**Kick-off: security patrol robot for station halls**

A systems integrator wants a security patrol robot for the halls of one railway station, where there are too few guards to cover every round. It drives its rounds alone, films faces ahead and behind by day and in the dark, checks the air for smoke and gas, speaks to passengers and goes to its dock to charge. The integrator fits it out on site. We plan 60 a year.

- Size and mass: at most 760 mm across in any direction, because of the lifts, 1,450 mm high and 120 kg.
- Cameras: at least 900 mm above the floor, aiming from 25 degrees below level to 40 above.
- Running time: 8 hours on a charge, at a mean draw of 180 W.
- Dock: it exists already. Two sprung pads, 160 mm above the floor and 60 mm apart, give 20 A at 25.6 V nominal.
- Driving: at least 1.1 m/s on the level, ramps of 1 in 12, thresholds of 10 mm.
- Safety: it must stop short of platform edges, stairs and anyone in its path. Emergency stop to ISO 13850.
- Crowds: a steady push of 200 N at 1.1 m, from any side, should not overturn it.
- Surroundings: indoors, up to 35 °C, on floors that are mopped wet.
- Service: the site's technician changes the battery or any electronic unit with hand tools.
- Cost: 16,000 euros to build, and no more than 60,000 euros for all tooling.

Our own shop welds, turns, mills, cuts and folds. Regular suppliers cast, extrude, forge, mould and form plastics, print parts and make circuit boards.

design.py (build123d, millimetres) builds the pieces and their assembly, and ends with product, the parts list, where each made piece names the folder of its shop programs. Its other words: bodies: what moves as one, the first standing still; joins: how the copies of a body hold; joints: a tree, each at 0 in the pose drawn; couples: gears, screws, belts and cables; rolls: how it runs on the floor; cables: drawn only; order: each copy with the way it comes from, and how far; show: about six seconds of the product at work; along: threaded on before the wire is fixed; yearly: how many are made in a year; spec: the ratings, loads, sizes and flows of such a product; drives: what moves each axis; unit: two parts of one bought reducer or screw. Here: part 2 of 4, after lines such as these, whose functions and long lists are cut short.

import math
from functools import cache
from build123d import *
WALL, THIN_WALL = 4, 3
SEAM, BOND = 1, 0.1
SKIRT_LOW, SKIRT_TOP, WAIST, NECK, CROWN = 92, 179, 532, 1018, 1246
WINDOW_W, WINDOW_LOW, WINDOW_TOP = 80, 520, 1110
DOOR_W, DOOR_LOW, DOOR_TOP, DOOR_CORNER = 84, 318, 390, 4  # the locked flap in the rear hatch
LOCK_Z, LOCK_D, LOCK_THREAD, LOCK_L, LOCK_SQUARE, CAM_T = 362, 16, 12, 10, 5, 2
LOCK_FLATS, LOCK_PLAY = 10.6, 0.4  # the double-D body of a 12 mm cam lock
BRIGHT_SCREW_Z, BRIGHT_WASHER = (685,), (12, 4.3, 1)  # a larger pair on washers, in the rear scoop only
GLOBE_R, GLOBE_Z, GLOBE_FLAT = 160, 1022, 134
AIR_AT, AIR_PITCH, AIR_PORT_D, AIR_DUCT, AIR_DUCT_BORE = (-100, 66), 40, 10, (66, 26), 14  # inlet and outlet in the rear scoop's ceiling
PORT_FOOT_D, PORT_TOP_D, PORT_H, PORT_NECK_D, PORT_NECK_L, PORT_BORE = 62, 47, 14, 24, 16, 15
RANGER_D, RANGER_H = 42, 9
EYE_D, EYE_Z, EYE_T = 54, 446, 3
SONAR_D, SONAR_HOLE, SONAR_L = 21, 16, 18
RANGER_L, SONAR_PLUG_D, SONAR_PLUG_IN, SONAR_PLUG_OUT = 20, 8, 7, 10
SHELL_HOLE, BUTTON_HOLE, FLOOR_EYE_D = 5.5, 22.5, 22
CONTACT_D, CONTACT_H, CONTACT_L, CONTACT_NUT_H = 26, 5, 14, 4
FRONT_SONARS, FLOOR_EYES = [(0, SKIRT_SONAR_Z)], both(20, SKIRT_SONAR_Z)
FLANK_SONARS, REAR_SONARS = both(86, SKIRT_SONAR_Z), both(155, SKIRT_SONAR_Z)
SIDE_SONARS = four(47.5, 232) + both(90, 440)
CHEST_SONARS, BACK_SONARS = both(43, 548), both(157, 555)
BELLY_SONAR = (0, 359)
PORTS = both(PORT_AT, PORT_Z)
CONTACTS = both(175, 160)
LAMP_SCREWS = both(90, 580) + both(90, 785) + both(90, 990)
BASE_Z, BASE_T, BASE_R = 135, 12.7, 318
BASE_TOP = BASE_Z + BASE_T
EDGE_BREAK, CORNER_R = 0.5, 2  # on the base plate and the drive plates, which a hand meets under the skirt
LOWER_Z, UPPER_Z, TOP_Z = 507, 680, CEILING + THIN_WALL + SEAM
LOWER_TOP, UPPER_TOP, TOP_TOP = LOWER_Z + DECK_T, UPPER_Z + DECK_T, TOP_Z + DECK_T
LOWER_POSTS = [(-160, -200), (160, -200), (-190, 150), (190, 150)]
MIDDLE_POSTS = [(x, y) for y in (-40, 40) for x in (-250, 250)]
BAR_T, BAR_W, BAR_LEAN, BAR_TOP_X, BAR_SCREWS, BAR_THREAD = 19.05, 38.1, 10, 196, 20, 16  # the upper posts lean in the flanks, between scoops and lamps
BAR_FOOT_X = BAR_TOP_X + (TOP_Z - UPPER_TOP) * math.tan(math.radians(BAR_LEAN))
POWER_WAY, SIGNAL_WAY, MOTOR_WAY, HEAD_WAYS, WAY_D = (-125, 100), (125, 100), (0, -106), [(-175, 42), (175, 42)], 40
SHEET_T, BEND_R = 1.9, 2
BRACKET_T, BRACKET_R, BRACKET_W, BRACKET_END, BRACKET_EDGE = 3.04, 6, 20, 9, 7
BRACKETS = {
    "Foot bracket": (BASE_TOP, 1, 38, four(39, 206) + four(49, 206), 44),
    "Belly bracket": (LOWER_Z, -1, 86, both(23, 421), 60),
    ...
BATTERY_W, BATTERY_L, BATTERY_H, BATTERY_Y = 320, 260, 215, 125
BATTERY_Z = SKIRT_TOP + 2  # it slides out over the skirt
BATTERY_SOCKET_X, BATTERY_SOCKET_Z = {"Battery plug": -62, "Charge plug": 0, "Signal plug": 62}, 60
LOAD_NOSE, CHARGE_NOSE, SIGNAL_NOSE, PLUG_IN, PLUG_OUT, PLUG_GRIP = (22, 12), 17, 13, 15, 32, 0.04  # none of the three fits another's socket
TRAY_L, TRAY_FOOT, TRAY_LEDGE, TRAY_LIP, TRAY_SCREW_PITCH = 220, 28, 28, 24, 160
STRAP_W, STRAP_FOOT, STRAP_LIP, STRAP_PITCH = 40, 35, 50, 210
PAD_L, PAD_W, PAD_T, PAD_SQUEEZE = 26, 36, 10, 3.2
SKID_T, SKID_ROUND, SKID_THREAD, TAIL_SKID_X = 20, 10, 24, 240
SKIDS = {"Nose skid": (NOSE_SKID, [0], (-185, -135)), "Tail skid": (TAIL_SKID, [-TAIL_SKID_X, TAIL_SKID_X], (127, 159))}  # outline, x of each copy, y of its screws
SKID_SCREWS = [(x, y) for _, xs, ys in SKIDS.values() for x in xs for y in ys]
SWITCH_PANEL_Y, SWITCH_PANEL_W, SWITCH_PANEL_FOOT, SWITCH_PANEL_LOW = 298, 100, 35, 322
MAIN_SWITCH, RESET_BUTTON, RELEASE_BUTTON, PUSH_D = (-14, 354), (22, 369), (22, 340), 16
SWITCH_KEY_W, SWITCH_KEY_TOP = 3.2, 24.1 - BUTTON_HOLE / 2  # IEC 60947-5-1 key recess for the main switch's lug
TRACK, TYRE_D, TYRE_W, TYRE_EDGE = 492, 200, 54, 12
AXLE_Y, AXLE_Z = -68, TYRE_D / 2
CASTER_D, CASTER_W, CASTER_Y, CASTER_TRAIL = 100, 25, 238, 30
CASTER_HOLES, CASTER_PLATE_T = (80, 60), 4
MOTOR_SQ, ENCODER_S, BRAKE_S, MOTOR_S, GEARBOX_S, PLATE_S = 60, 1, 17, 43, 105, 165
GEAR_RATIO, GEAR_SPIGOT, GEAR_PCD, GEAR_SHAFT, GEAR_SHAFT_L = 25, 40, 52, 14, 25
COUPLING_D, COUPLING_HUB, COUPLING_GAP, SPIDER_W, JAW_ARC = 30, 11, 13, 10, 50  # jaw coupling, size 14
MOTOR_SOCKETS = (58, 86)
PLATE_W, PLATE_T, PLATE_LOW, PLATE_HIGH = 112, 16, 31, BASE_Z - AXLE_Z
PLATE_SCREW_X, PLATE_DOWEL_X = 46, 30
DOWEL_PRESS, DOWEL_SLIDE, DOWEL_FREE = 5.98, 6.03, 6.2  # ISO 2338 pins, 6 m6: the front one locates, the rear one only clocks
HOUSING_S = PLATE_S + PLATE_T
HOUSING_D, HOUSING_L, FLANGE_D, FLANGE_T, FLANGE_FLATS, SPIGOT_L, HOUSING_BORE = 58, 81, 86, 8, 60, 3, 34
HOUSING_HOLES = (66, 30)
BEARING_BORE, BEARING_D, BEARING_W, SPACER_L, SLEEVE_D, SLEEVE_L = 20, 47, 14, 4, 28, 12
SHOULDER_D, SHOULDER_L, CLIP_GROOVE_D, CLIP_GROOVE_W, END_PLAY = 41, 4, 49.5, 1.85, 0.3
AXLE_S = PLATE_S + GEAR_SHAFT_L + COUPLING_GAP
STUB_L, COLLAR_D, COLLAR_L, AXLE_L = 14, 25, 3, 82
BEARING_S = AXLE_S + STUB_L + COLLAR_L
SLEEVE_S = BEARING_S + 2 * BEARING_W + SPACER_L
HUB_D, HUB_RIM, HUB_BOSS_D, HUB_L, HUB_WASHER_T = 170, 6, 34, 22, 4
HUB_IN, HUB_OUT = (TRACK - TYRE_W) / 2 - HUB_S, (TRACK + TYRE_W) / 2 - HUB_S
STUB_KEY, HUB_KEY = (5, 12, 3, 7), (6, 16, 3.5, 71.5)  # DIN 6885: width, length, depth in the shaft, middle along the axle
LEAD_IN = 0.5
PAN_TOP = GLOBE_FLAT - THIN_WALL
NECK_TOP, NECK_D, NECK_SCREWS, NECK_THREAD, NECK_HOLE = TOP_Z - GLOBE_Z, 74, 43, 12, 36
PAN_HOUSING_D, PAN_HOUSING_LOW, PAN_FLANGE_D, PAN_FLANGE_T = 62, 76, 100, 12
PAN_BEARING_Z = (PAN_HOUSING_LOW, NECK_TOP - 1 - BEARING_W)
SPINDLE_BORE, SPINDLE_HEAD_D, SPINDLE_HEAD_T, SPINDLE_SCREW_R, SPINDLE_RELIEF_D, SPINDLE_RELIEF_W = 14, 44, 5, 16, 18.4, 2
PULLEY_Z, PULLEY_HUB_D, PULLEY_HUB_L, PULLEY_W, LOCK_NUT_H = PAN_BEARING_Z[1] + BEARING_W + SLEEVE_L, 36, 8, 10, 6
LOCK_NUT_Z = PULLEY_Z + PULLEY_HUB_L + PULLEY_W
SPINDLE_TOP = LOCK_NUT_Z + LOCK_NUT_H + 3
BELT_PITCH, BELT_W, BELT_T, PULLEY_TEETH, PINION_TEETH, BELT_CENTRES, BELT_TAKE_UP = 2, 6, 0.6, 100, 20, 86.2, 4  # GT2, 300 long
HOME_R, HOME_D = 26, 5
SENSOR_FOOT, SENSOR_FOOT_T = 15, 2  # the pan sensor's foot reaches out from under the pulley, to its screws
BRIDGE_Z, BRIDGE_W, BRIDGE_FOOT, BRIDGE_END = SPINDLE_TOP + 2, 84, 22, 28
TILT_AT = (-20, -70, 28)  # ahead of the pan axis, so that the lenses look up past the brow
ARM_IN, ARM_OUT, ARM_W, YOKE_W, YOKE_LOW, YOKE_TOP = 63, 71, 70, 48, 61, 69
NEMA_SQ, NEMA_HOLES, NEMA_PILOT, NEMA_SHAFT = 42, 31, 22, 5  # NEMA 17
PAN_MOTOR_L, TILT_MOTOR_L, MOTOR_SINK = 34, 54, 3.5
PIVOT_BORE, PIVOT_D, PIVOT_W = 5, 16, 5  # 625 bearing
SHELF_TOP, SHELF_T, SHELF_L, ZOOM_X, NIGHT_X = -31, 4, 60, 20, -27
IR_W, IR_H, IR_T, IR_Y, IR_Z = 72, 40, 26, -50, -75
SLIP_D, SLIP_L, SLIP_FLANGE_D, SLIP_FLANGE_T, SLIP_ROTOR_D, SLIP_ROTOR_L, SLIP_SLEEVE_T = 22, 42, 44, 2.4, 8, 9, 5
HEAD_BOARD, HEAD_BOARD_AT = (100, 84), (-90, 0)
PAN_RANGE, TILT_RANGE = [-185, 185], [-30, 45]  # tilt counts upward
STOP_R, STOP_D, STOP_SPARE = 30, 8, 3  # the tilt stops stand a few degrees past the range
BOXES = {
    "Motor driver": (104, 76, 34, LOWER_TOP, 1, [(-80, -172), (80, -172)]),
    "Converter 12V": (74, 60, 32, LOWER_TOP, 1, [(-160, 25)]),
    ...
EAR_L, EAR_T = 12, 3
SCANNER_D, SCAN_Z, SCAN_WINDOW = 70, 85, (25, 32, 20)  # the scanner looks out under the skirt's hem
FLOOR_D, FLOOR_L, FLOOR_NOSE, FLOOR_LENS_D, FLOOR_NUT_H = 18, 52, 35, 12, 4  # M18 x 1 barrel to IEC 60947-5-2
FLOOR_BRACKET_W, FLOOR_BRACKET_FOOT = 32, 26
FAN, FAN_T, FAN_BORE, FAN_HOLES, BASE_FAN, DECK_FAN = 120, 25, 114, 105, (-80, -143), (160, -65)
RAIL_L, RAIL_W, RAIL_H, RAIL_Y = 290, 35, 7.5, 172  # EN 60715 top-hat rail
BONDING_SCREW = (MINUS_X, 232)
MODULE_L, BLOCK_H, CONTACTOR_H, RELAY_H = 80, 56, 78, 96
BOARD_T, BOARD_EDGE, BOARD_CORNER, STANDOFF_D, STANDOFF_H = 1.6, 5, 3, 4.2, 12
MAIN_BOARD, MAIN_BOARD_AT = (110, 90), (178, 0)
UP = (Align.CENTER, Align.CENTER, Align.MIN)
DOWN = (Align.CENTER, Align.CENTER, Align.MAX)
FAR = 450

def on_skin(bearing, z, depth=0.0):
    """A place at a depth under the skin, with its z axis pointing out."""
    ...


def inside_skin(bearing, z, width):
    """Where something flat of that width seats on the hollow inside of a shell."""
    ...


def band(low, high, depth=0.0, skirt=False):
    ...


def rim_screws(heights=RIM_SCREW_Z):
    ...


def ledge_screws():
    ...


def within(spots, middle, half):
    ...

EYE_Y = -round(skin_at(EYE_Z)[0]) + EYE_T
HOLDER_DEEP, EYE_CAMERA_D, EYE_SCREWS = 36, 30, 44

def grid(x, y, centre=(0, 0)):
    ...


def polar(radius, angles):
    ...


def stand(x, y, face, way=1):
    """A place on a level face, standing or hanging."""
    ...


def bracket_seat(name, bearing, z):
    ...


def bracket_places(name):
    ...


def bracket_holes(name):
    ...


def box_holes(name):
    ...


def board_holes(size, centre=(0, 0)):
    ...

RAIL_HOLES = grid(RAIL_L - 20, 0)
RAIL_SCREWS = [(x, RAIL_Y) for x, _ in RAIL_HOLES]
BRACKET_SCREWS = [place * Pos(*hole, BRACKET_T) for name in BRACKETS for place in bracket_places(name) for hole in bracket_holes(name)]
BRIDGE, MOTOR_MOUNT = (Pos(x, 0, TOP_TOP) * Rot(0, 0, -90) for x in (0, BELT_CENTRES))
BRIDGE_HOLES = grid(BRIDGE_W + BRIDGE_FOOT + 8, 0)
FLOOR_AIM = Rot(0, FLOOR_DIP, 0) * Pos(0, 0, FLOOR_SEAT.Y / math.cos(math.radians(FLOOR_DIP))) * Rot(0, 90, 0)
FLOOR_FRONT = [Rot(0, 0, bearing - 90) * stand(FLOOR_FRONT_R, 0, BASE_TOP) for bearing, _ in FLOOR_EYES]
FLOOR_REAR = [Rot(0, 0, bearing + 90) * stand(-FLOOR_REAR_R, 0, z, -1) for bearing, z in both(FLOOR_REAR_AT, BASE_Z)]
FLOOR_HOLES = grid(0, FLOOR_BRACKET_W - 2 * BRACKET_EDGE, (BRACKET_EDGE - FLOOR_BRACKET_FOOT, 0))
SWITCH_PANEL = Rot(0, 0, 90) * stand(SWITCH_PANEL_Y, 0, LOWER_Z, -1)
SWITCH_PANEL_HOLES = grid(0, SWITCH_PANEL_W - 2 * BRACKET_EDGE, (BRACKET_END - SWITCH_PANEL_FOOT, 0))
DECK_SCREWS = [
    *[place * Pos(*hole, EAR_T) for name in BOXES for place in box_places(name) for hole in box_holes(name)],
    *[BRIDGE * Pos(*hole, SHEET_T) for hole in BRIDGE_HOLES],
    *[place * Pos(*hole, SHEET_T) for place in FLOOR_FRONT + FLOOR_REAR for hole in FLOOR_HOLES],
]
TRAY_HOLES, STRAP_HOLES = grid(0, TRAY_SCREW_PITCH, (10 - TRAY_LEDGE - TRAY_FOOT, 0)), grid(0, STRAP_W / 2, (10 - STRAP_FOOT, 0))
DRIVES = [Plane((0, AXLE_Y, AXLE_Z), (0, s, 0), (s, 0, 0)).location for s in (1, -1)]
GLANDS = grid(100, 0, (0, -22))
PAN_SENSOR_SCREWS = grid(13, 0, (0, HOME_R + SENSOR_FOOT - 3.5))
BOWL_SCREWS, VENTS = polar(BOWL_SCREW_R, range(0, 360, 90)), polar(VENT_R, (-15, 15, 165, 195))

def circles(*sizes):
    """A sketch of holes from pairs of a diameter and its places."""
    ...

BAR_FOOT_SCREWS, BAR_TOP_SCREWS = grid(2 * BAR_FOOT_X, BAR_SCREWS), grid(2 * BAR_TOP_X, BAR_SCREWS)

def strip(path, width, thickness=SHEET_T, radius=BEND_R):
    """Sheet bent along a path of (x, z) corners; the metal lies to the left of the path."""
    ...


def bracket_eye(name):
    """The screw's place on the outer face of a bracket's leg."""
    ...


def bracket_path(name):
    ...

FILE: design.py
def bracket(name):
    """It widens toward its foot, to bear a push of 200 N on the shell."""
    _, _, reach, _, foot = BRACKETS[name]
    heel, top = (Vector(x, 0, z) for x, z in bracket_path(name)[1:3])
    flank = [(-FAR, foot / 2), (2 * BRACKET_R, foot / 2), ((top - heel).length - BRACKET_END, BRACKET_W / 2), (FAR, BRACKET_W / 2)]
    with BuildPart() as angle:
        add(strip(bracket_path(name), foot, BRACKET_T, BRACKET_R))
        if name != "Skirt bracket":
            with BuildSketch(Plane(heel, top - heel, (top - heel).cross(Vector(0, 1, 0)))):
                Polygon(*[(x, -y) for x, y in flank], *reversed(flank), align=None)
            extrude(amount=FAR, both=True, mode=Mode.INTERSECT)
        extrude(circles((4.5, bracket_holes(name))), amount=BRACKET_T, mode=Mode.SUBTRACT)
        with Locations(bracket_eye(name)):
            Hole(2.7, 2 * BRACKET_T)
    return angle.part


def make_foot_bracket():
    return bracket("Foot bracket")


def make_belly_bracket():
    return bracket("Belly bracket")


def make_side_bracket():
    return bracket("Side bracket")


def make_waist_bracket():
    return bracket("Waist bracket")


def make_chest_bracket():
    return bracket("Chest bracket")


def make_skirt_bracket():
    return bracket("Skirt bracket")


FLOOR_TIP = (FLOOR_AIM * Pos(-FLOOR_BRACKET_W / 2, 0)).position
FLOOR_PATH = [(-FLOOR_BRACKET_FOOT, 0), (0, 0), (FLOOR_TIP.X, FLOOR_TIP.Z)]
SWITCH_PANEL_PATH = [(-SWITCH_PANEL_FOOT, 0), (0, 0), (0, LOWER_Z - SWITCH_PANEL_LOW)]


def make_sensor_bracket():
    with BuildPart() as angle:
        add(strip(FLOOR_PATH, FLOOR_BRACKET_W))
        extrude(circles((4.5, FLOOR_HOLES)), amount=SHEET_T, mode=Mode.SUBTRACT)
        with Locations(FLOOR_AIM):
            Hole(FLOOR_D / 2 + 0.25, 2 * SHEET_T)
    return angle.part


def on_panel(x, z, depth=0.0):
    """A place on the switch panel, with its z axis pointing at the flap."""
    return Plane((x, SWITCH_PANEL_Y - depth, z), (-1, 0, 0), (0, 1, 0)).location


def make_switch_panel():
    # For a change of battery it is unscrewed and lifted aside on its leads
    with BuildPart() as panel:
        add(strip(SWITCH_PANEL_PATH, SWITCH_PANEL_W, BRACKET_T, BRACKET_R))
        for spot, d in ((MAIN_SWITCH, BUTTON_HOLE), (RESET_BUTTON, PUSH_D + 0.3), (RELEASE_BUTTON, PUSH_D + 0.3)):  # IEC 60947-5-1 panel holes
            with Locations(SWITCH_PANEL.inverse() * on_panel(*spot)):
                Hole(d / 2, 2 * BRACKET_T)
        with Locations(SWITCH_PANEL.inverse() * on_panel(*MAIN_SWITCH)):
            Box(SWITCH_KEY_W, SWITCH_KEY_TOP, 4 * BRACKET_T, align=(Align.CENTER, Align.MIN, Align.CENTER), mode=Mode.SUBTRACT)
        extrude(circles((4.5, SWITCH_PANEL_HOLES)), amount=BRACKET_T, mode=Mode.SUBTRACT)
    return panel.part


TRAY_H, STRAP_H = BATTERY_Z - BASE_TOP - SHEET_T, BATTERY_Z - BASE_TOP + BATTERY_H + PAD_T - PAD_SQUEEZE
TRAY_PATH = [(-TRAY_LEDGE - TRAY_FOOT, 0), (-TRAY_LEDGE, 0), (-TRAY_LEDGE, TRAY_H), (0, TRAY_H), (0, TRAY_H + TRAY_LIP)]
STRAP_PATH = [(-STRAP_FOOT, 0), (0, 0), (0, STRAP_H), (STRAP_LIP, STRAP_H)]


def make_battery_tray():
    # One of the two runners on which the pack slides
    with BuildPart() as tray:
        add(strip(TRAY_PATH, TRAY_L))
        extrude(circles((6.6, TRAY_HOLES)), amount=SHEET_T, mode=Mode.SUBTRACT)
    return tray.part


def make_battery_strap():
    # It stops the pack's end and holds its lid down; the rear two come off for a change
    with BuildPart() as strap:
        add(strip(STRAP_PATH, STRAP_W, BRACKET_T, BRACKET_R))
        extrude(circles((7.5, STRAP_HOLES)), amount=BRACKET_T, mode=Mode.SUBTRACT)
    return strap.part


def make_strap_pad():
    with BuildPart() as pad:
        with BuildSketch():
            RectangleRounded(PAD_L, PAD_W, 3)
        extrude(amount=PAD_T)
    return pad.part


CONTACT_RELIEF_D, CONTACT_RELIEF_W = 6.2, 2.5


def make_charging_contact():
    with BuildPart() as contact:
        Cylinder(CONTACT_D / 2, CONTACT_H, align=UP)
        Cylinder(CONTACT_RELIEF_D / 2, CONTACT_RELIEF_W, align=DOWN)
        with Locations((0, 0, -CONTACT_RELIEF_W)):
            Cylinder(4, CONTACT_L - CONTACT_RELIEF_W, align=DOWN)
        ends = contact.edges().sort_by(Axis.Z)
        chamfer([ends[0], ends[-1]], 1)
    return contact.part


# ======== Drive but for the tyre

GEARBOX_SCREWS = [tuple(Vector(GEAR_PCD / 2, 0).rotate(Axis.Z, a))[:2] for a in range(45, 360, 90)]
PLATE_SINK, PLATE_THREAD, DOWEL_DEEP = 5.5, 18, 10


def rounds(part, radius, z):
    """The circular edge of that radius at that height."""
    return [e for e in part.edges().filter_by(GeomType.CIRCLE) if abs(e.radius - radius) < 1e-3 and abs(e.arc_center.Z - z) < 1e-3]


def make_drive_plate():
    top = Plane((0, PLATE_HIGH, PLATE_T / 2), (1, 0, 0), (0, 1, 0))
    with BuildPart() as plate:
        with Locations((0, (PLATE_HIGH - PLATE_LOW) / 2)):
            Box(PLATE_W, PLATE_HIGH + PLATE_LOW, PLATE_T, align=UP)
        fillet(plate.edges().filter_by(Axis.Z), CORNER_R)
        chamfer(plate.faces().filter_by(Plane.XY).edges(), EDGE_BREAK)
        with Locations((0, 0, PLATE_T)):
            Hole(GEAR_SPIGOT / 2)  # 60-frame gearbox face: 40 spigot, four M5 on 52
            with Locations(*GEARBOX_SCREWS):
                CounterBoreHole(2.75, 4.75, PLATE_SINK)
            with Locations(*grid(*HOUSING_HOLES)):
                Hole(3)
        chamfer(rounds(plate, GEAR_SPIGOT / 2, 0) + rounds(plate, GEAR_SPIGOT / 2, PLATE_T), LEAD_IN)
        extrude(top * circles((8, grid(2 * PLATE_SCREW_X, 0))), amount=-PLATE_THREAD, mode=Mode.SUBTRACT)
        extrude(top * circles((6.8, grid(2 * PLATE_SCREW_X, 0))), amount=-PLATE_THREAD - 4, mode=Mode.SUBTRACT)
        extrude(top * circles((DOWEL_PRESS, grid(2 * PLATE_DOWEL_X, 0))), amount=-DOWEL_DEEP - 1, mode=Mode.SUBTRACT)
        extrude(top * circles((5.8, grid(2 * PLATE_DOWEL_X, 0))), amount=-DOWEL_DEEP - 2, mode=Mode.SUBTRACT)
    return plate.part


SEAT_Z = BEARING_S - HOUSING_S
CLIP_Z = SLEEVE_S - HOUSING_S + END_PLAY
SPIGOT_D = GEAR_SPIGOT - 0.04


def make_bearing_housing():
    with BuildPart() as housing:
        Cylinder(FLANGE_D / 2, FLANGE_T, align=UP)
        Box(FLANGE_D, FLANGE_FLATS, FLANGE_T, align=UP, mode=Mode.INTERSECT)
        Cylinder(HOUSING_D / 2, HOUSING_L, align=UP)
        Cylinder(SPIGOT_D / 2, SPIGOT_L, align=DOWN)
        with Locations((0, 0, HOUSING_L)):
            CounterBoreHole(HOUSING_BORE / 2, BEARING_D / 2, HOUSING_L - SEAT_Z)
            Hole(SHOULDER_D / 2, HOUSING_L - SEAT_Z + SHOULDER_L)
        chamfer(rounds(housing, BEARING_D / 2, HOUSING_L) + rounds(housing, HOUSING_D / 2, HOUSING_L) + rounds(housing, SPIGOT_D / 2, -SPIGOT_L), LEAD_IN)
        extrude(circles((6.6, grid(*HOUSING_HOLES))), amount=FLANGE_T, mode=Mode.SUBTRACT)
        with Locations((0, 0, CLIP_Z)):
            Cylinder(CLIP_GROOVE_D / 2, CLIP_GROOVE_W, align=UP, mode=Mode.SUBTRACT)  # DIN 472
    return housing.part


HUB_SEAT_D, STUB_D, JOURNAL_D, JOURNAL_END = BEARING_BORE - 0.02, GEAR_SHAFT - 0.02, BEARING_BORE + 0.01, SLEEVE_S - AXLE_S  # journal k6, for 6204 bearings
AXLE_THREAD = 18


def make_axle():
    with BuildPart() as axle:
        for d, start, end in ((STUB_D, 0, STUB_L), (COLLAR_D, STUB_L, STUB_L + COLLAR_L), (JOURNAL_D, STUB_L + COLLAR_L, JOURNAL_END), (HUB_SEAT_D, JOURNAL_END, AXLE_L)):
            with Locations((0, 0, start)):
                Cylinder(d / 2, end - start, align=UP)
        chamfer(rounds(axle, STUB_D / 2, 0) + rounds(axle, HUB_SEAT_D / 2, AXLE_L), LEAD_IN)
        for d, (width, length, deep, middle) in ((GEAR_SHAFT, STUB_KEY), (BEARING_BORE, HUB_KEY)):
            with BuildSketch(Plane((0, d / 2 - deep, middle), (0, 0, 1), (0, 1, 0))):
                SlotOverall(length, width)
            extrude(amount=deep, mode=Mode.SUBTRACT)
        with Locations((0, 0, AXLE_L)):
            CounterBoreHole(3.4, 4, AXLE_THREAD, AXLE_THREAD + 4)
    return axle.part


def tube(outer, inner, length, edge=0.0):
    with BuildPart() as ring:
        Cylinder(outer / 2, length, align=UP)
        Hole(inner / 2)
        if edge:
            chamfer(ring.edges().filter_by(GeomType.CIRCLE), edge)
    return ring.part


SLEEVE_BORE = BEARING_BORE + 0.05


def make_bearing_spacer():
    return tube(SLEEVE_D, SLEEVE_BORE, SPACER_L, LEAD_IN)


def make_seal_sleeve():
    return tube(SLEEVE_D, SLEEVE_BORE, SLEEVE_L, LEAD_IN)


HUB_KEYWAY_TO = 12.8


def make_wheel_hub():
    with BuildPart() as hub:
        with Locations((0, 0, HUB_IN)):
            Cylinder(HUB_D / 2, TYRE_W, align=UP)
        Cylinder(HUB_D / 2 - HUB_RIM, TYRE_W, align=DOWN, mode=Mode.SUBTRACT)
        Cylinder(HUB_BOSS_D / 2, HUB_L, align=UP)
        Hole(BEARING_BORE / 2)
        chamfer(rounds(hub, BEARING_BORE / 2, 0) + rounds(hub, HUB_BOSS_D / 2, HUB_L) + rounds(hub, HUB_D / 2 - HUB_RIM, HUB_IN), LEAD_IN)
        Box(HUB_KEYWAY_TO, HUB_KEY[0], HUB_L, align=(Align.MIN, Align.CENTER, Align.MIN), mode=Mode.SUBTRACT)  # DIN 6885
    return hub.part


def make_tyre():
    with BuildPart() as tyre:
        with BuildSketch(Plane.XZ) as section:
            with BuildLine():
                tread = ThreePointArc((TYRE_D / 2 - 2, -TYRE_W / 2), (TYRE_D / 2, 0), (TYRE_D / 2 - 2, TYRE_W / 2))
                Polyline(tread @ 1, (HUB_D / 2, TYRE_W / 2), (HUB_D / 2, -TYRE_W / 2), tread @ 0)
            make_face()
            fillet(section.vertices().group_by(Axis.X)[-1], TYRE_EDGE)
        revolve(axis=Axis.Z)
    return tyre.part


# ======== Camera unit


SPINDLE_SCREWS, SLIP_RING_SCREWS = polar(SPINDLE_SCREW_R, range(45, 360, 90)), polar(17.5, (90, 210, 330))
TILT = Pos(*TILT_AT)
TILT_MOTOR = Plane((ARM_OUT, 0, 0), (0, -1, 0), (-1, 0, 0)).location
TILT_SEAT, TILT_SEAT_D = Pos(-ARM_IN, 0, 0) * Rot(0, -90, 0), PIVOT_D + 0.3  # a 625 bearing is bonded in
NOSE_D, SET_SCREW_L, SHAFT_FLAT = 8.4, 10, 2
STOP_BEYOND = STOP_SPARE + math.degrees(math.asin(STOP_D / STOP_R))
TILT_STOPS = [Rot(-end - math.copysign(STOP_BEYOND, end), 0, 0) * Pos(-ARM_IN, STOP_R) * Rot(0, 90, 0) for end in TILT_RANGE]
CAMERA_HOLES, IR_HOLES = grid(0, 24), grid(44, 0)
CRADLE_SET_SCREW = TILT_MOTOR * Pos(0, SHAFT_FLAT + SET_SCREW_L, 17) * Rot(-90, 0, 0)  # it bears on the flat of the motor's shaft
IR_SEAT = Pos(0, IR_Y, IR_Z) * Rot(90, 0, 0)


def make_pan_housing():
    # The globe's neck: it seats on the top deck, metal to metal, and the upper bowl lies on its flange
    with BuildPart() as housing:
        add(stepped((PAN_HOUSING_D, PAN_HOUSING_LOW, PAN_TOP), (PAN_FLANGE_D, PAN_TOP - PAN_FLANGE_T, PAN_TOP), (NECK_D, PAN_TOP, NECK_TOP), bore=SHOULDER_D))
        for seat in ((PAN_HOUSING_LOW, PAN_HOUSING_LOW + BEARING_W), (PAN_BEARING_Z[1], NECK_TOP)):
            add(stepped((BEARING_D, *seat)), mode=Mode.SUBTRACT)  # 6204 bearings
        chamfer(rounds(housing, BEARING_D / 2, PAN_HOUSING_LOW) + rounds(housing, BEARING_D / 2, NECK_TOP) + rounds(housing, NECK_D / 2, NECK_TOP), LEAD_IN)
        extrude(circles((4, BOWL_SCREWS)), amount=PAN_TOP, mode=Mode.SUBTRACT)
        with Locations((0, 0, NECK_TOP)), GridLocations(NECK_SCREWS, NECK_SCREWS, 2, 2):
            CounterBoreHole(2.1, 2.5, NECK_THREAD, NECK_THREAD + 2.6)
    return housing.part


SPINDLE_LOW, SPINDLE_JOURNAL, SPINDLE_THREAD_Z = YOKE_TOP - SPIGOT_L, (PAN_HOUSING_LOW, PAN_HOUSING_LOW + BEARING_W), LOCK_NUT_Z - 2


def make_pan_spindle():
    # The lower bearing is pressed on; the upper one slides, so that the lock nut (M20 x 1) takes up the play of both
    with BuildPart() as spindle:
        add(stepped((HUB_SEAT_D, SPINDLE_LOW, SPINDLE_TOP), (SPINDLE_HEAD_D, YOKE_TOP, YOKE_TOP + SPINDLE_HEAD_T), (COLLAR_D, YOKE_TOP, PAN_HOUSING_LOW), (JOURNAL_D, *SPINDLE_JOURNAL), bore=SPINDLE_BORE))
        add(stepped((COLLAR_D, SPINDLE_THREAD_Z - SPINDLE_RELIEF_W, SPINDLE_THREAD_Z), bore=SPINDLE_RELIEF_D), mode=Mode.SUBTRACT)
        chamfer(rounds(spindle, HUB_SEAT_D / 2, SPINDLE_LOW) + rounds(spindle, HUB_SEAT_D / 2, SPINDLE_TOP), LEAD_IN)
        extrude(circles((4, SPINDLE_SCREWS)), amount=PAN_HOUSING_LOW, mode=Mode.SUBTRACT)
    return spindle.part


BRIDGE_H = GLOBE_Z + BRIDGE_Z - TOP_TOP
BRIDGE_PATH = [(-BRIDGE_W / 2 - BRIDGE_FOOT, 0), (-BRIDGE_W / 2, 0), (-BRIDGE_W / 2, BRIDGE_H), (BRIDGE_W / 2, BRIDGE_H), (BRIDGE_W / 2, 0), (BRIDGE_W / 2 + BRIDGE_FOOT, 0)]
SLIP_SEAT, PAN_MOTOR = stand(0, 0, BRIDGE_H + SHEET_T), stand(0, 0, BRIDGE_H + SHEET_T, -1)


def make_pan_bridge():
    # It carries the slip ring over the spindle
    with BuildPart() as hat:
        add(strip(BRIDGE_PATH, 2 * BRIDGE_END))
        extrude(circles((4.5, BRIDGE_HOLES)), amount=SHEET_T, mode=Mode.SUBTRACT)
        extrude(SLIP_SEAT * circles((SPINDLE_BORE, [(0, 0)]), (3, SLIP_RING_SCREWS)), amount=-SHEET_T, mode=Mode.SUBTRACT)
    return hat.part


def make_pan_motor_mount():
    # It slides on its slotted feet to tension the belt, and is clamped from above
    with BuildPart() as hat:
        add(strip(BRIDGE_PATH, 2 * BRIDGE_END))
        with BuildSketch(), Locations(*BRIDGE_HOLES):
            SlotCenterToCenter(BELT_TAKE_UP, 4.5, rotation=90)
        extrude(amount=SHEET_T, mode=Mode.SUBTRACT)
        extrude(PAN_MOTOR * circles((NEMA_PILOT + 0.4, [(0, 0)]), (3.4, grid(NEMA_HOLES, NEMA_HOLES))), amount=SHEET_T, mode=Mode.SUBTRACT)
    return hat.part


def make_pan_platform():
    x, y, z = TILT_AT
    low, wall = IR_Z - IR_H / 2, ARM_OUT - ARM_IN
    with BuildPart() as platform:
        with Locations((x, 0, YOKE_LOW)):
            Box(2 * ARM_OUT, YOKE_W, YOKE_TOP - YOKE_LOW, align=UP)
        with BuildSketch(Plane.YZ.offset(x + ARM_IN), Plane.YZ.offset(x - ARM_OUT)):
            Polygon((YOKE_W / 2, YOKE_LOW), (YOKE_W / 2, YOKE_TOP), (-YOKE_W / 2, YOKE_TOP), (y, YOKE_LOW), (y, 0), (IR_Y, low), (IR_Y + 2 * wall, low), (-YOKE_W / 2, 0), align=None)
            with Locations((y, z)):
                Circle(ARM_W / 2)
        extrude(amount=wall)
        # The lamp's wall ties the arms together
        with Locations((x, IR_Y + SHELF_T / 2, IR_Z)):
            Box(2 * ARM_OUT, SHELF_T, IR_H)
        extrude(IR_SEAT * circles((3.6, IR_HOLES), (10, [(0, 0)])), amount=-SHELF_T, mode=Mode.SUBTRACT)
        extrude(Pos(0, 0, YOKE_LOW) * circles((BEARING_BORE + 0.3, [(0, 0)]), (4.6, SPINDLE_SCREWS)), amount=YOKE_TOP - YOKE_LOW, mode=Mode.SUBTRACT)
        with Locations(TILT), Locations(*TILT_STOPS):
            Cylinder(STOP_D / 2, STOP_D, align=UP)
        with Locations(TILT * TILT_MOTOR * Pos(0, 0, wall)):
            Cylinder(NEMA_PILOT / 2 + 0.15, wall, align=DOWN, mode=Mode.SUBTRACT)
            with GridLocations(NEMA_HOLES, NEMA_HOLES, 2, 2):
                Cylinder(1.8, wall, align=DOWN, mode=Mode.SUBTRACT)
                Cylinder(3.2, MOTOR_SINK, align=DOWN, mode=Mode.SUBTRACT)
                Cylinder(3.2, 2 * ARM_OUT, align=UP, mode=Mode.SUBTRACT)  # the driver's way through the other arm
        with Locations(TILT * TILT_SEAT * Rot(180, 0, 0)):
            CounterBoreHole(6, TILT_SEAT_D / 2, PIVOT_W, wall)
    return platform.part


def make_slip_ring_sleeve():
    # It turns the slip ring's rotor, and keeps the spindle's offset off that rotor's bearings
    # Bonded in the spindle; the rotor is pushed in and pulls out again
    return tube(SPINDLE_BORE - BOND, SLIP_ROTOR_D, SLIP_SLEEVE_T)


def make_camera_cradle():
    # The shelf hangs so that the zoom lens lies on the tilt axis
    hub_r, hub_in = SHAFT_FLAT + SET_SCREW_L, 47
    with BuildPart() as cradle:
        with Locations((0, 0, SHELF_TOP)):
            Box(2 * (hub_in + SHELF_T + 2), SHELF_L, SHELF_T, align=DOWN)
        with BuildSketch(Plane.YZ.offset(hub_in), Plane.YZ.offset(-hub_in - SHELF_T - 2)):
            Rectangle(2 * (hub_r - 1), -SHELF_TOP, align=(Align.CENTER, Align.MAX))
        extrude(amount=SHELF_T + 2)
        with BuildSketch(Plane.YZ.offset(hub_in), Plane.YZ.offset(1 - ARM_IN)):
            Circle(hub_r)
        extrude(amount=ARM_IN - 1 - hub_in)
        # The tail swings between the platform's stops
        with Locations((1 - ARM_IN, 0, 0)):
            Box(STOP_D, STOP_R + STOP_D / 2, STOP_D, align=(Align.MIN, Align.MIN, Align.CENTER))
        with Locations(TILT_SEAT):
            Cylinder(NOSE_D / 2, 2, align=DOWN)
            Hole(3, 13)
        with BuildSketch(TILT_MOTOR):
            Circle(NEMA_SHAFT / 2 + 0.1)
            split(bisect_by=Plane((0, SHAFT_FLAT + 0.1, 0), z_dir=(0, -1, 0)))
        extrude(amount=ARM_OUT - hub_in, mode=Mode.SUBTRACT)
        with Locations(CRADLE_SET_SCREW):
            CounterBoreHole(1.6, 2, 4, SET_SCREW_L + 1)
        extrude(Pos(0, 0, SHELF_TOP) * circles((3.6, [(x, y) for x in (ZOOM_X, NIGHT_X) for _, y in CAMERA_HOLES])), amount=-SHELF_T, mode=Mode.SUBTRACT)
    return cradle.part


# ======== Circuit boards


def board(size):
    with BuildPart() as bare:
        with BuildSketch():
            RectangleRounded(*size, BOARD_CORNER)
            add(circles((3.2, board_holes(size))), mode=Mode.SUBTRACT)
        extrude(amount=BOARD_T)
    return bare.part


def make_controller_board():
    return board(MAIN_BOARD)


def make_head_board():
    return board(HEAD_BOARD)


# ======== Standard parts


def cap_screw(d, length):
    head, key = {2: (3.8, 1.5), 3: (5.5, 2.5), 4: (7, 3), 5: (8.5, 4), 6: (10, 5), 8: (13, 6)}[d]
    with BuildPart() as screw:
        Cylinder(head / 2, d, align=UP)
        Cylinder(d / 2, length, align=DOWN)
        with BuildSketch(Plane.XY.offset(d)):
            RegularPolygon(key / 2, 6, major_radius=False)
        extrude(amount=-0.55 * d, mode=Mode.SUBTRACT)
    return screw.part


def button_screw(d, length):
    head, high, key = {2.9: (5.5, 2.4, 2), 3: (5.7, 1.65, 2), 4: (7.6, 2.2, 2.5), 8: (14, 4.4, 5)}[d]
    with BuildPart() as screw:
        with BuildSketch(Plane.XZ):
            with BuildLine():
                dome = RadiusArc((0.65 * key, high), (head / 2, 0.15 * high), 0.6 * head)
                Polyline(dome @ 1, (head / 2, 0), (d / 2, 0), (d / 2, -length), (0, -length), (0, high), dome @ 0)
            make_face()
        revolve(axis=Axis.Z)
        with BuildSketch(Plane.XY.offset(high)):
            RegularPolygon(key / 2, 6, major_radius=False)
        extrude(amount=-0.6 * high, mode=Mode.SUBTRACT)
    return screw.part


def nut(d, flats, high):
    with BuildPart() as hexagon:
        with BuildSketch():
            RegularPolygon(flats / 2, 6, major_radius=False)
            Circle(d / 2, mode=Mode.SUBTRACT)
        extrude(amount=high)
    return hexagon.part


def stepped(*steps, bore=0.0):
    """A round part from steps of (diameter, from, to)."""
    with BuildPart() as part:
        for d, start, end in steps:
            with Locations((0, 0, start)):
                Cylinder(d / 2, end - start, align=UP)
        if bore:
            Cylinder(bore / 2, 2 * FAR, mode=Mode.SUBTRACT)
    return part.part


def insert(d, length):
    return stepped((d + 1, -length, 0), bore=d)


LUG_T, LUG_REACH, LUG_H = 1, 14, 10


def lug(d):
    """A ring terminal whose barrel is bent up."""
    with BuildPart() as terminal:
        Cylinder(d, LUG_T, align=UP)
        Box(5, LUG_REACH, LUG_T, align=(Align.CENTER, Align.MIN, Align.MIN))
        Hole(d / 2 + 0.2)
        with Locations((0, LUG_REACH)):
            Cylinder(3, LUG_H, align=UP)
    return terminal.part


def key(width, length):
    with BuildPart() as bar:
        with BuildSketch():
            SlotOverall(length, width)
        extrude(amount=width)
    return bar.part


def make_retaining_ring():
    with BuildPart() as ring:
        add(tube(CLIP_GROOVE_D, SHOULDER_D, 1.75))
        Box(CLIP_GROOVE_D, 8, 4, align=(Align.MIN, Align.CENTER, Align.CENTER), mode=Mode.SUBTRACT)
    return ring.part




def motor_block(size, start, end):
    with BuildPart() as block:
        with Locations((0, 0, start)):
            Box(size, size, end - start, align=UP)
        chamfer(block.edges().filter_by(Axis.Z), size / 10)
    return block.part


def make_gearbox_case():
    with BuildPart() as case:
        add(motor_block(MOTOR_SQ, GEARBOX_S, GEARBOX_S + 14))
        add(stepped((MOTOR_SQ, GEARBOX_S + 14, PLATE_S), (SPIGOT_D, PLATE_S, PLATE_S + SPIGOT_L)))
        add(stepped((14, GEARBOX_S, GEARBOX_S + 16), (38, GEARBOX_S + 16, PLATE_S - 14), (17.06, PLATE_S - 14, PLATE_S + SPIGOT_L)), mode=Mode.SUBTRACT)
        extrude(Pos(0, 0, PLATE_S) * circles((5, GEARBOX_SCREWS)), amount=-11, mode=Mode.SUBTRACT)
    return case.part


def make_gearbox_output():
    with BuildPart() as carrier:
        add(stepped((37, GEARBOX_S + 16.2, PLATE_S - 14.1), (17, PLATE_S - 14.1, PLATE_S + 5), (STUB_D, PLATE_S + 5, PLATE_S + GEAR_SHAFT_L)))
        add(stepped((12.2, GEARBOX_S, GEARBOX_S + 31)), mode=Mode.SUBTRACT)
        add(key_seat(GEAR_SHAFT, STUB_KEY[2], PLATE_S + GEAR_SHAFT_L - 9) * key(STUB_KEY[0], 16))
    return carrier.part


SOCKET_TOP = BASE_TOP + 6


def make_motor_stator():
    with BuildPart() as stator:
        add(motor_block(MOTOR_SQ, MOTOR_S, GEARBOX_S))
        extrude(Plane.XZ * circles((16, [(0, s) for s in MOTOR_SOCKETS])), amount=AXLE_Z - SOCKET_TOP)
        add(stepped((12.06, MOTOR_S, GEARBOX_S), (31, MOTOR_S + 9.9, GEARBOX_S - 9.9)), mode=Mode.SUBTRACT)
    return stator.part

def make_motor_rotor():
    return stepped((8, ENCODER_S + 4, MOTOR_S), (12, MOTOR_S, GEARBOX_S + 30), (30, MOTOR_S + 10, GEARBOX_S - 10))


def make_motor_brake():
    with BuildPart() as brake:
        add(motor_block(MOTOR_SQ - 2, BRAKE_S, MOTOR_S))
        Cylinder(4.2, 2 * FAR, mode=Mode.SUBTRACT)
    return brake.part


def jaws(*angles):
    with BuildSketch() as sectors:
        for angle in angles:
            Polygon((0, 0), *polar(COUPLING_D, (angle - JAW_ARC / 2, angle + JAW_ARC / 2)), align=None)
        Circle(GEAR_SHAFT / 2 + 1, mode=Mode.SUBTRACT)
    return sectors.sketch


def make_coupling():
    """A clamp hub. Each is tightened on its shaft in the open; the jaws then plug together inside the bearing housing."""
    with BuildPart() as hub:
        extrude(jaws(45, 225), amount=COUPLING_HUB + (COUPLING_GAP + SPIDER_W) / 2)
        Cylinder(COUPLING_D / 2, FAR, mode=Mode.INTERSECT)
        add(tube(COUPLING_D, GEAR_SHAFT, COUPLING_HUB))
        Box(STUB_KEY[0], 9.3, FAR, align=(Align.CENTER, Align.MIN, Align.CENTER), mode=Mode.SUBTRACT)
        Box(1, COUPLING_D, FAR, align=(Align.CENTER, Align.MAX, Align.CENTER), mode=Mode.SUBTRACT)
        with Locations(Pos(3, -11, COUPLING_HUB / 2) * Rot(0, 90, 0)):
            Cylinder(3.2, COUPLING_D, align=UP, mode=Mode.SUBTRACT)
            add(cap_screw(3, 8))
    return hub.part


def make_coupling_spider():
    with BuildPart() as spider:
        add(tube(COUPLING_D, 10, SPIDER_W))
        extrude(jaws(45, 135, 225, 315), amount=SPIDER_W, mode=Mode.SUBTRACT)
    return spider.part


def key_seat(shaft, deep, station):
    return Plane((0, shaft / 2 - deep, station), (0, 0, 1), (0, 1, 0)).location


RACE_Z = BASE_Z - 16


def make_caster_plate():
    with BuildPart() as plate:
        with BuildSketch(Plane.XY.offset(BASE_Z)):
            RectangleRounded(CASTER_HOLES[0] + 22, CASTER_HOLES[1] + 22, 9)
            add(circles((9, grid(*CASTER_HOLES))), mode=Mode.SUBTRACT)
        extrude(amount=-CASTER_PLATE_T)
        add(stepped((62, RACE_Z, BASE_Z), (14, RACE_Z - 10, RACE_Z), (24, RACE_Z - 13, RACE_Z - 10)))
    return plate.part


def make_caster_fork():
    axle, inner = (CASTER_TRAIL, CASTER_D / 2), CASTER_W / 2 + 5
    with BuildPart() as fork:
        add(stepped((66, RACE_Z - 9.9, RACE_Z), bore=14.1))
        with BuildSketch(Plane.YZ.offset(inner), Plane.YZ.offset(-inner - 3)):
            Polygon((-25, RACE_Z - 4), (axle[0] - 9, axle[1] - 6), (axle[0] + 11, axle[1]), (25, RACE_Z - 4), align=None)
            with Locations(axle):
                Circle(11.5)
        extrude(amount=3)
        add(Pos(0, *axle) * Rot(0, 90, 0) * stepped((14, -inner - 8, -inner), (8, -inner, inner), (14, inner, inner + 8)))
    return fork.part


def make_caster_wheel():
    with BuildPart() as wheel:
        Cylinder(CASTER_D / 2, CASTER_W)
        fillet(wheel.edges().filter_by(GeomType.CIRCLE), 7)
        Cylinder(12, CASTER_W + 9.6)
        Hole(4.04)
    return wheel.part


def stepper_case(length):
    with BuildPart() as case:
        add(motor_block(NEMA_SQ, -length, 0))
        Cylinder(NEMA_PILOT / 2, 2, align=UP)
        extrude(circles((3, grid(NEMA_HOLES, NEMA_HOLES))), amount=-4.5, mode=Mode.SUBTRACT)
        add(stepped((NEMA_SHAFT + 0.04, -31, 2), (26, -26.1, -5.9)), mode=Mode.SUBTRACT)
    return case.part


def stepper_rotor():
    with BuildPart() as rotor:
        add(stepped((NEMA_SHAFT - 0.02, -30, 24), (25.6, -26, -6)))
        with Locations((0, SHAFT_FLAT + 1, 6)):
            Box(NEMA_SHAFT, 2, 20, align=UP, mode=Mode.SUBTRACT)
    return rotor.part


def tip_radius(teeth):
    return teeth * BELT_PITCH / (2 * math.pi) - 0.25


def pulley(teeth, bore, hub):
    """A flanged GT2 pulley over its hub, which is tapped for a set screw."""
    tip, top = tip_radius(teeth), PULLEY_HUB_L + PULLEY_W
    with BuildPart() as wheel:
        with BuildSketch(Plane.XY.offset(PULLEY_HUB_L)):
            Circle(tip)
            with PolarLocations(tip - 0.2, teeth):
                Circle(0.55, mode=Mode.SUBTRACT)
        extrude(amount=PULLEY_W)
        add(stepped((hub, 0, PULLEY_HUB_L), (2 * tip + 4, PULLEY_HUB_L, PULLEY_HUB_L + 1.5)))
        add(stepped((2 * tip + 4, top - 1.5, top)))
        Cylinder(bore / 2, FAR, mode=Mode.SUBTRACT)
        extrude(Plane.XZ * circles((3, [(0, PULLEY_HUB_L / 2)])), amount=-hub, mode=Mode.SUBTRACT)
    return wheel.part


def make_pan_pulley():
    # The index hole stands over the home sensor when the cameras look ahead
    with BuildPart() as wheel:
        add(pulley(PULLEY_TEETH, BEARING_BORE, PULLEY_HUB_D))
        with Locations((0, -HOME_R)):
            Hole(HOME_D / 2)
    return wheel.part


def belt_loop(grow):
    large, small = tip_radius(PULLEY_TEETH) + grow, tip_radius(PINION_TEETH) + grow
    leave = math.degrees(math.acos((large - small) / BELT_CENTRES))
    with BuildSketch() as loop:
        with BuildLine():
            far = CenterArc((0, 0), large, leave, 360 - 2 * leave)
            close = CenterArc((BELT_CENTRES, 0), small, -leave, 2 * leave)
            Line(far @ 1, close @ 0)
            Line(close @ 1, far @ 0)
        make_face()
    return loop.sketch


def make_pan_belt():
    with BuildPart() as belt:
        extrude(belt_loop(BELT_T) - belt_loop(0), amount=BELT_W / 2, both=True)
    return belt.part


def make_spindle_nut():
    with BuildPart() as ring:
        add(tube(32, BEARING_BORE, LOCK_NUT_H))
        with PolarLocations(16, 4):
            Box(4, 4, FAR, mode=Mode.SUBTRACT)
    return ring.part


def make_slip_ring_case():
    with BuildPart() as case:
        add(stepped((SLIP_FLANGE_D, 0, SLIP_FLANGE_T), (SLIP_D, 0, SLIP_L)))
        add(stepped((SLIP_ROTOR_D + 0.1, 0, SLIP_L - 3)), mode=Mode.SUBTRACT)
        extrude(circles((3.6, SLIP_RING_SCREWS)), amount=SLIP_FLANGE_T, mode=Mode.SUBTRACT)
    return case.part


ZOOM_CAMERA, NIGHT_CAMERA = (50, 76, 58, 44), (36, 60, 40, 26)  # width, length, height, lens


def camera(width, length, height, lens):
    front = Plane((0, -length / 2, height / 2 + 2), (1, 0, 0), (0, -1, 0))
    with BuildPart() as block:
        Box(width, length, height, align=UP)
        chamfer(block.edges().filter_by(Axis.Y).group_by(Axis.Z)[-1], 5)
        with Locations(front):
            Cylinder(lens / 2, 16, align=UP)
        with Locations(front.offset(16)):
            Hole(lens / 2 - 4, 3)
        extrude(circles((3, CAMERA_HOLES)), amount=5, mode=Mode.SUBTRACT)
    return block.part


def make_infrared_lamp():
    with BuildPart() as lamp:
        Box(IR_W, IR_H, IR_T - 3, align=UP)
        with Locations((0, 0, IR_T)), GridLocations(IR_W / 2, 0, 2, 1):
            Box(IR_W / 2 - 3, IR_H - 4, 3, align=DOWN)
        extrude(circles((3, IR_HOLES)), amount=5, mode=Mode.SUBTRACT)
    return lamp.part


def make_pan_sensor():
    # It finds the pulley's index hole; from there the steps are counted
    with BuildPart() as sensor:
        Box(20, 7, 10, align=UP)
        Box(20, SENSOR_FOOT, SENSOR_FOOT_T, align=(Align.CENTER, Align.MIN, Align.MIN))
        extrude(Pos(0, -HOME_R) * circles((3.4, PAN_SENSOR_SCREWS)), amount=SENSOR_FOOT_T, mode=Mode.SUBTRACT)
    return sensor.part


def make_belly_camera():
    with BuildPart() as eye:
        add(stepped((18, 4 - HOLDER_DEEP, -22), (EYE_CAMERA_D, -22, 10), (EYE_D - 2, 0, 2.5)))
        extrude(circles((3.4, grid(EYE_SCREWS, 0))), amount=3, mode=Mode.SUBTRACT)
    return eye.part


def plug_nose():
    """The keyed end of a sonar's plug, and so the socket in its back."""
    with BuildPart() as nose:
        Cylinder(SONAR_PLUG_D / 2, SONAR_PLUG_IN, align=UP)
        Box(2, SONAR_PLUG_D / 2 + 1, SONAR_PLUG_IN, align=(Align.CENTER, Align.MIN, Align.MIN))
    return nose.part


def make_sonar_plug():
    with BuildPart() as plug:
        add(plug_nose())
        Cylinder(SONAR_PLUG_D / 2 + 1.5, SONAR_PLUG_OUT, align=DOWN)
    return plug.part


def make_range_sensor():
    with BuildPart() as sensor:
        add(stepped((RANGER_D, PORT_H - RANGER_H, PORT_H), (PORT_BORE - 1, -RANGER_L, PORT_H - RANGER_H)))
        add(Pos(0, 0, -RANGER_L) * plug_nose(), mode=Mode.SUBTRACT)
        add(stepped((RANGER_D - 10, PORT_H - 2, PORT_H), bore=16), mode=Mode.SUBTRACT)
    return sensor.part


def make_sonar_head():
    with BuildPart() as head:
        add(stepped((SONAR_D, 0, 2.5), (SONAR_HOLE, -SONAR_L, 0)))
        chamfer(head.edges().sort_by(Axis.Z)[-1], 1.2)
        add(stepped((15, 1.7, 2.5), bore=13.5), mode=Mode.SUBTRACT)
        add(Pos(0, 0, -SONAR_L) * plug_nose(), mode=Mode.SUBTRACT)
    return head.part


BUTTON_DEEP, PUSH_DEEP, PUSH_THREAD, PUSH_NUT_H = 48, 24, 12, 3
SWITCH_D, SWITCH_DEEP, SWITCH_STEM, SWITCH_POLES, SWITCH_POLE_H = 46, 34, 12, grid(16, 0, (0, -24)), 28


def make_stop_button():
    with BuildPart() as button:
        add(stepped((22, -16, 0), (20, -BUTTON_DEEP, -16), (30, 0, 8), (20, 8, 16), (40, 16, 28)))
        fillet(button.edges().sort_by(Axis.Z)[-1], 7)
    return button.part


def make_push_button():
    return stepped((PUSH_D, -PUSH_THREAD, 0), (PUSH_D - 2, -PUSH_DEEP, -PUSH_THREAD), (PUSH_D + 4, 0, 3), (PUSH_D - 2, 3, 6))


def make_main_switch():
    with BuildPart() as switch:
        add(stepped((SWITCH_D, -SWITCH_DEEP, 0), (22, 0, SWITCH_STEM)))
        Box(6, 19, SWITCH_STEM + 14, align=UP)
        fillet(switch.edges().filter_by(Axis.X).group_by(Axis.Z)[-1], 6)
        Box(SWITCH_KEY_W - 0.2, SWITCH_KEY_TOP - 0.2, BRACKET_T - 0.5, align=(Align.CENTER, Align.MIN, Align.MIN))  # locating lug
        extrude(Plane.XZ * circles((11, SWITCH_POLES)), amount=-SWITCH_POLE_H)  # shrouded terminals
    return switch.part


LAMP_LOW, LAMP_HIGH, LAMP_DEEP = WAIST + 30, NECK - 10, 2 * (WALL + BOND)


def make_warning_lamp():
    with BuildPart() as lamp:
        add(band(LAMP_LOW, LAMP_HIGH, LAMP_DEEP))
        with Locations((FAR / 2, 0, 0)):
            Box(FAR, WINDOW_W - 6, CROWN, align=UP, mode=Mode.INTERSECT)
        with Locations(*[on_skin(*spot) for spot in within(LAMP_SCREWS, 90, 90)]):
            Cylinder(1.7, 8 * WALL, mode=Mode.SUBTRACT)
    return lamp.part


def make_lock_barrel():
    with BuildPart() as barrel:
        Cylinder(LOCK_THREAD / 2, LOCK_L, align=DOWN)
        Box(LOCK_FLATS, LOCK_D, LOCK_L, align=DOWN, mode=Mode.INTERSECT)
        Cylinder(LOCK_D / 2, 2, align=UP)
        Hole(8.1 / 2)
        chamfer(rounds(barrel, LOCK_D / 2, 2), 1)
    return barrel.part


CAM_Z = -LOCK_L - BOND - CAM_T


def make_lock_core():
    with BuildPart() as core:
        add(stepped((8, CAM_Z + CAM_T, 2)))
        Box(LOCK_SQUARE, LOCK_SQUARE, -CAM_Z - BOND, align=DOWN)
        Box(1.5, 5, 8, mode=Mode.SUBTRACT)
        add(stepped((4, CAM_Z, CAM_Z + 7)), mode=Mode.SUBTRACT)
    return core.part


def make_lock_cam():
    with BuildPart() as cam:
        with BuildSketch(Plane.XY.offset(CAM_Z)):
            with Locations((0, (DOOR_TOP - LOCK_Z) / 2 - 1)):
                SlotCenterToCenter(DOOR_TOP - LOCK_Z - 2, 10, rotation=90)
            Rectangle(LOCK_SQUARE, LOCK_SQUARE, mode=Mode.SUBTRACT)
        extrude(amount=CAM_T)
    return cam.part


BATTERY_SOCKETS = {name: Plane((x, BATTERY_L / 2, BATTERY_SOCKET_Z), (-1, 0, 0), (0, 1, 0)).location for name, x in BATTERY_SOCKET_X.items()}


def make_battery():
    """A closed pack with a handle and three sunk, touch-proof sockets: load and charge, each behind its own fuse, and the management board's link."""
    sockets = flat_plug(PLUG_GRIP), round_plug(CHARGE_NOSE - PLUG_GRIP), round_plug(SIGNAL_NOSE - PLUG_GRIP)
    with BuildPart() as pack:
        Box(BATTERY_W, BATTERY_L, BATTERY_H, align=UP)
        fillet(pack.edges().filter_by(Axis.Z), 10)
        chamfer(pack.edges().group_by(Axis.Z)[-1], 5)
        with BuildSketch(Plane.XY.offset(BATTERY_H / 2)), Locations((0, BATTERY_L / 2)):
            RectangleRounded(130, 80, 15)
            RectangleRounded(110, 60, 5, mode=Mode.SUBTRACT)
        extrude(amount=-16)
        add([place * socket for place, socket in zip(BATTERY_SOCKETS.values(), sockets)], mode=Mode.SUBTRACT)
    return pack.part


def flat_plug(less=0.0):
    width, height = LOAD_NOSE
    with BuildPart() as plug:
        Box(width - less, height - less, PLUG_IN, align=DOWN)
        chamfer(plug.edges().filter_by(Axis.Z).group_by(Axis.Y)[-1], 3)
        Box(width + 4, height + 4, PLUG_OUT, align=UP)
    return plug.part


def round_plug(d):
    with BuildPart() as plug:
        add(stepped((d, -PLUG_IN, 0), (d + 5, 0, PLUG_OUT)))
        Box(3, d / 2 + 1.5, PLUG_IN, align=(Align.CENTER, Align.MIN, Align.MAX))
    return plug.part


PLUG_H = 6


def box(name, fins=0):
    """A case on two ears, with a row of sockets along the rear edge of its top, and cooling fins."""
    length, width, height = BOXES[name][:3]
    with BuildPart() as case:
        with BuildSketch():
            RectangleRounded(length + 2 * EAR_L, width, 3)
            add(circles((4.5, box_holes(name))), mode=Mode.SUBTRACT)
        extrude(amount=EAR_T)
        with BuildSketch():
            RectangleRounded(length, width, 2)
        extrude(amount=height)
        with Locations((0, width / 2 - 8, height)):
            Box(length - 8, 12, PLUG_H, align=UP)
        if fins:
            with Locations((0, -10, height)), GridLocations((length - 4) / fins, 0, fins, 1):
                Box(length / fins / 2, width - 20, 8, align=DOWN, mode=Mode.SUBTRACT)
    return case.part


def puck(name, *steps):
    """A round unit on two ears."""
    length, width, _ = BOXES[name][:3]
    with BuildPart() as unit:
        with BuildSketch():
            RectangleRounded(length + 2 * EAR_L, width, 10)
            add(circles((4.5, box_holes(name))), mode=Mode.SUBTRACT)
        extrude(amount=EAR_T)
        add(stepped(*steps))
    return unit.part


def make_laser_scanner():
    # Upside down, ahead of the wheels: its head reaches through the base plate, and it sees 105 degrees to each side, as far as the tyres
    neck = SCAN_Z + SCAN_WINDOW[2] / 2 - BASE_TOP
    with BuildPart() as scanner:
        add(box("Laser scanner"))
        add(stepped((SCANNER_D, neck, 0)))
        with Locations((0, 0, neck)):
            Cone(*SCAN_WINDOW, align=DOWN)
    return scanner.part


def make_floor_sensor():
    with BuildPart() as sensor:
        add(stepped((FLOOR_D, FLOOR_NOSE - FLOOR_L, FLOOR_NOSE)))
        with Locations((0, 0, FLOOR_NOSE)):
            Hole(FLOOR_LENS_D / 2, 1)
    return sensor.part


def make_air_module():
    # Its own fan draws room air in at one port, past the sensors, and out at the other
    _, width, height = BOXES["Air module"][:3]
    with BuildPart() as module:
        add(box("Air module"))
        with Locations((0, -width / 2)):
            Box(AIR_DUCT[0] + 2, 6, 6, rotation=(45, 0, 0), mode=Mode.SUBTRACT)  # lead-in for the foam duct
        extrude(circles((AIR_PORT_D, grid(AIR_PITCH, 0))), amount=height / 2, mode=Mode.SUBTRACT)
        with Locations((0, 0, height / 2)):
            Box(AIR_PITCH + AIR_DUCT_BORE, AIR_DUCT_BORE, AIR_DUCT_BORE, mode=Mode.SUBTRACT)
    return module.part


def make_antenna():
    size, _, height = BOXES["Antenna"][:3]
    return puck("Antenna", (size - 2, 0, height))


def make_speaker():
    size, _, height = BOXES["Speaker"][:3]
    with BuildPart() as speaker:
        add(puck("Speaker", (size - 6, 0, 14), (size - 22, 14, height)))
        Cone(25, 9, 11, align=UP, mode=Mode.SUBTRACT)
    return speaker.part


def make_fan():
    with BuildPart() as fan:
        with BuildSketch():
            RectangleRounded(FAN, FAN, 6)
            add(circles((FAN_BORE, [(0, 0)]), (4.5, grid(FAN_HOLES, FAN_HOLES))), mode=Mode.SUBTRACT)
            Circle(22)
        extrude(amount=FAN_T)
        with PolarLocations(39, 4, 45):
            Box(40, 5, 3, align=UP)
        with Locations((0, 0, FAN_T / 2 + 1)), PolarLocations(36, 7):
            Box(36, 22, 1.5, rotation=(50, 0, 0))
    return fan.part


def make_equipment_rail():
    half = [(13.5, 0), (13.5, RAIL_H - 1), (RAIL_W / 2, RAIL_H - 1), (RAIL_W / 2, RAIL_H), (12.5, RAIL_H), (12.5, 1)]
    with BuildPart() as rail:
        with BuildSketch(Plane.YZ):
            Polygon(*half, *[(-y, z) for y, z in reversed(half)], align=None)
        extrude(amount=RAIL_L / 2, both=True)
        extrude(circles((4.5, RAIL_HOLES)), amount=1, mode=Mode.SUBTRACT)
    return rail.part


def rail_module(width, height):
    """A case with terminals on two shoulders, and a foot that clips under the lips of the rail."""
    half = [(RAIL_W / 2, 0), (RAIL_W / 2, -1), (RAIL_W / 2 - 0.6, -1), (RAIL_W / 2 + 0.5, -4), (MODULE_L / 2, -4), (MODULE_L / 2, height), (20, height), (20, height + 10)]
    with BuildPart() as module:
        with BuildSketch(Plane.YZ):
            Polygon(*half, *[(-y, z) for y, z in reversed(half)], align=None)
        extrude(amount=width / 2, both=True)
    return module.part


# ======== Where the copies stand

HERE, TURNED = Location(), Rot(0, 0, 180)
GLOBE = Pos(0, 0, GLOBE_Z)
EYE_BACK = Plane((0, EYE_Y + HOLDER_DEEP, EYE_Z), (1, 0, 0), (0, 1, 0)).location
CONTACT_SEATS = [inside_skin(*spot, 15) * Rot(0, 180, 0) for spot in CONTACTS]
LOCK = TURNED * on_skin(0, LOCK_Z)
BELT_Z = PULLEY_Z + PULLEY_HUB_L + PULLEY_W / 2
PULLEY, PINION = GLOBE * Pos(0, 0, PULLEY_Z) * TURNED, MOTOR_MOUNT * PAN_MOTOR * Pos(0, 0, BRIDGE_Z + SHEET_T + PULLEY_Z - 2 * BELT_Z)
SONARS = {"Skirt sonar": FRONT_SONARS + FLANK_SONARS + REAR_SONARS, "Body sonar": SIDE_SONARS + CHEST_SONARS + BACK_SONARS, "Belly sonar": [BELLY_SONAR], "Range sensor": PORTS}
SONAR_BACKS = [(spot, RANGER_L if spot in PORTS else SONAR_L) for spots in SONARS.values() for spot in spots]
RIM_SEATS = [turn * place for places in (rim_screws(), ledge_screws()) for turn in (HERE, TURNED) for place in places]
BRIGHT_SEATS = [TURNED * place for place in rim_screws(BRIGHT_SCREW_Z)]
FLOOR_SENSORS = [place * FLOOR_AIM for place in FLOOR_FRONT] + [place * FLOOR_AIM * stand(0, 0, -SHEET_T, -1) for place in FLOOR_REAR]


def on_axles(station, spots=((0, 0),)):
    return [drive * Pos(*spot, station) for drive in DRIVES for spot in spots]


def level(spots, z, way=1):
    return [stand(*spot, z, way) for spot in spots]


def in_globe(*places):
    return [GLOBE * place for place in places]


def on_cradle(*places):
    return [GLOBE * TILT * place for place in places]


def on_rail(*stations):
    return [Pos(x, RAIL_Y, LOWER_TOP + RAIL_H) for x in stations]


WHEEL_BEARINGS = [drive * Pos(0, 0, s) for drive in DRIVES for s in (BEARING_S, SLEEVE_S - BEARING_W)]
STOREYS = ((LOWER_POSTS, BASE_Z, LOWER_TOP), (MIDDLE_POSTS, LOWER_Z, UPPER_TOP))
BOARD_FEET = level(board_holes(MAIN_BOARD, MAIN_BOARD_AT), UPPER_Z) + level(board_holes(HEAD_BOARD, HEAD_BOARD_AT), TOP_Z)
PLACES = {
    "Base plate": [Pos(0, 0, BASE_Z)],
    "Lower deck": [Pos(0, 0, LOWER_Z)],
    "Upper deck": [Pos(0, 0, UPPER_Z)],
    "Top deck": [Pos(0, 0, TOP_Z)],
    "Lower post": level(LOWER_POSTS, BASE_TOP),
    "Middle post": level(MIDDLE_POSTS, LOWER_TOP),
    "Upper post": [turn * Pos(BAR_FOOT_X, 0, UPPER_TOP) * Rot(0, -BAR_LEAN, 0) for turn in (HERE, TURNED)],
    "Upper post screw": level(BAR_FOOT_SCREWS, UPPER_Z, -1) + level(BAR_TOP_SCREWS, TOP_TOP),
    "Post foot screw": [place for spots, foot, _ in STOREYS for place in level(spots, foot, -1)],
    "Post head screw": [place for spots, _, head in STOREYS for place in level(spots, head)],
    **{name: bracket_places(name) for name in BRACKETS},
    "Clinch nut": [bracket_seat(name, *spot) * stand(0, 0, -BRACKET_T, -1) for name in BRACKETS for spot in BRACKETS[name][3]],
    "Deck screw": BRACKET_SCREWS + DECK_SCREWS,
    "Rail screw": level(RAIL_SCREWS, LOWER_TOP + 1),
    "Bonding screw": level([BONDING_SCREW], LOWER_TOP + LUG_T),
    "Bonding lug": level([BONDING_SCREW], LOWER_TOP),
    "Grommet": level([MOTOR_WAY, POWER_WAY, SIGNAL_WAY], LOWER_Z) + level(HEAD_WAYS, TOP_Z),
    "Cable gland": level(GLANDS, BASE_TOP),
    "Sensor bracket": FLOOR_FRONT + FLOOR_REAR,
    "Floor sensor": FLOOR_SENSORS,
    "Sensor nut": [place * side for place in FLOOR_SENSORS for side in (HERE, stand(0, 0, -SHEET_T, -1))],
    **{name: [Plane.YZ.offset(x - SKID_T / 2).location for x in xs] for name, (_, xs, _) in SKIDS.items()},
    "Skid screw": level(SKID_SCREWS, BASE_TOP),
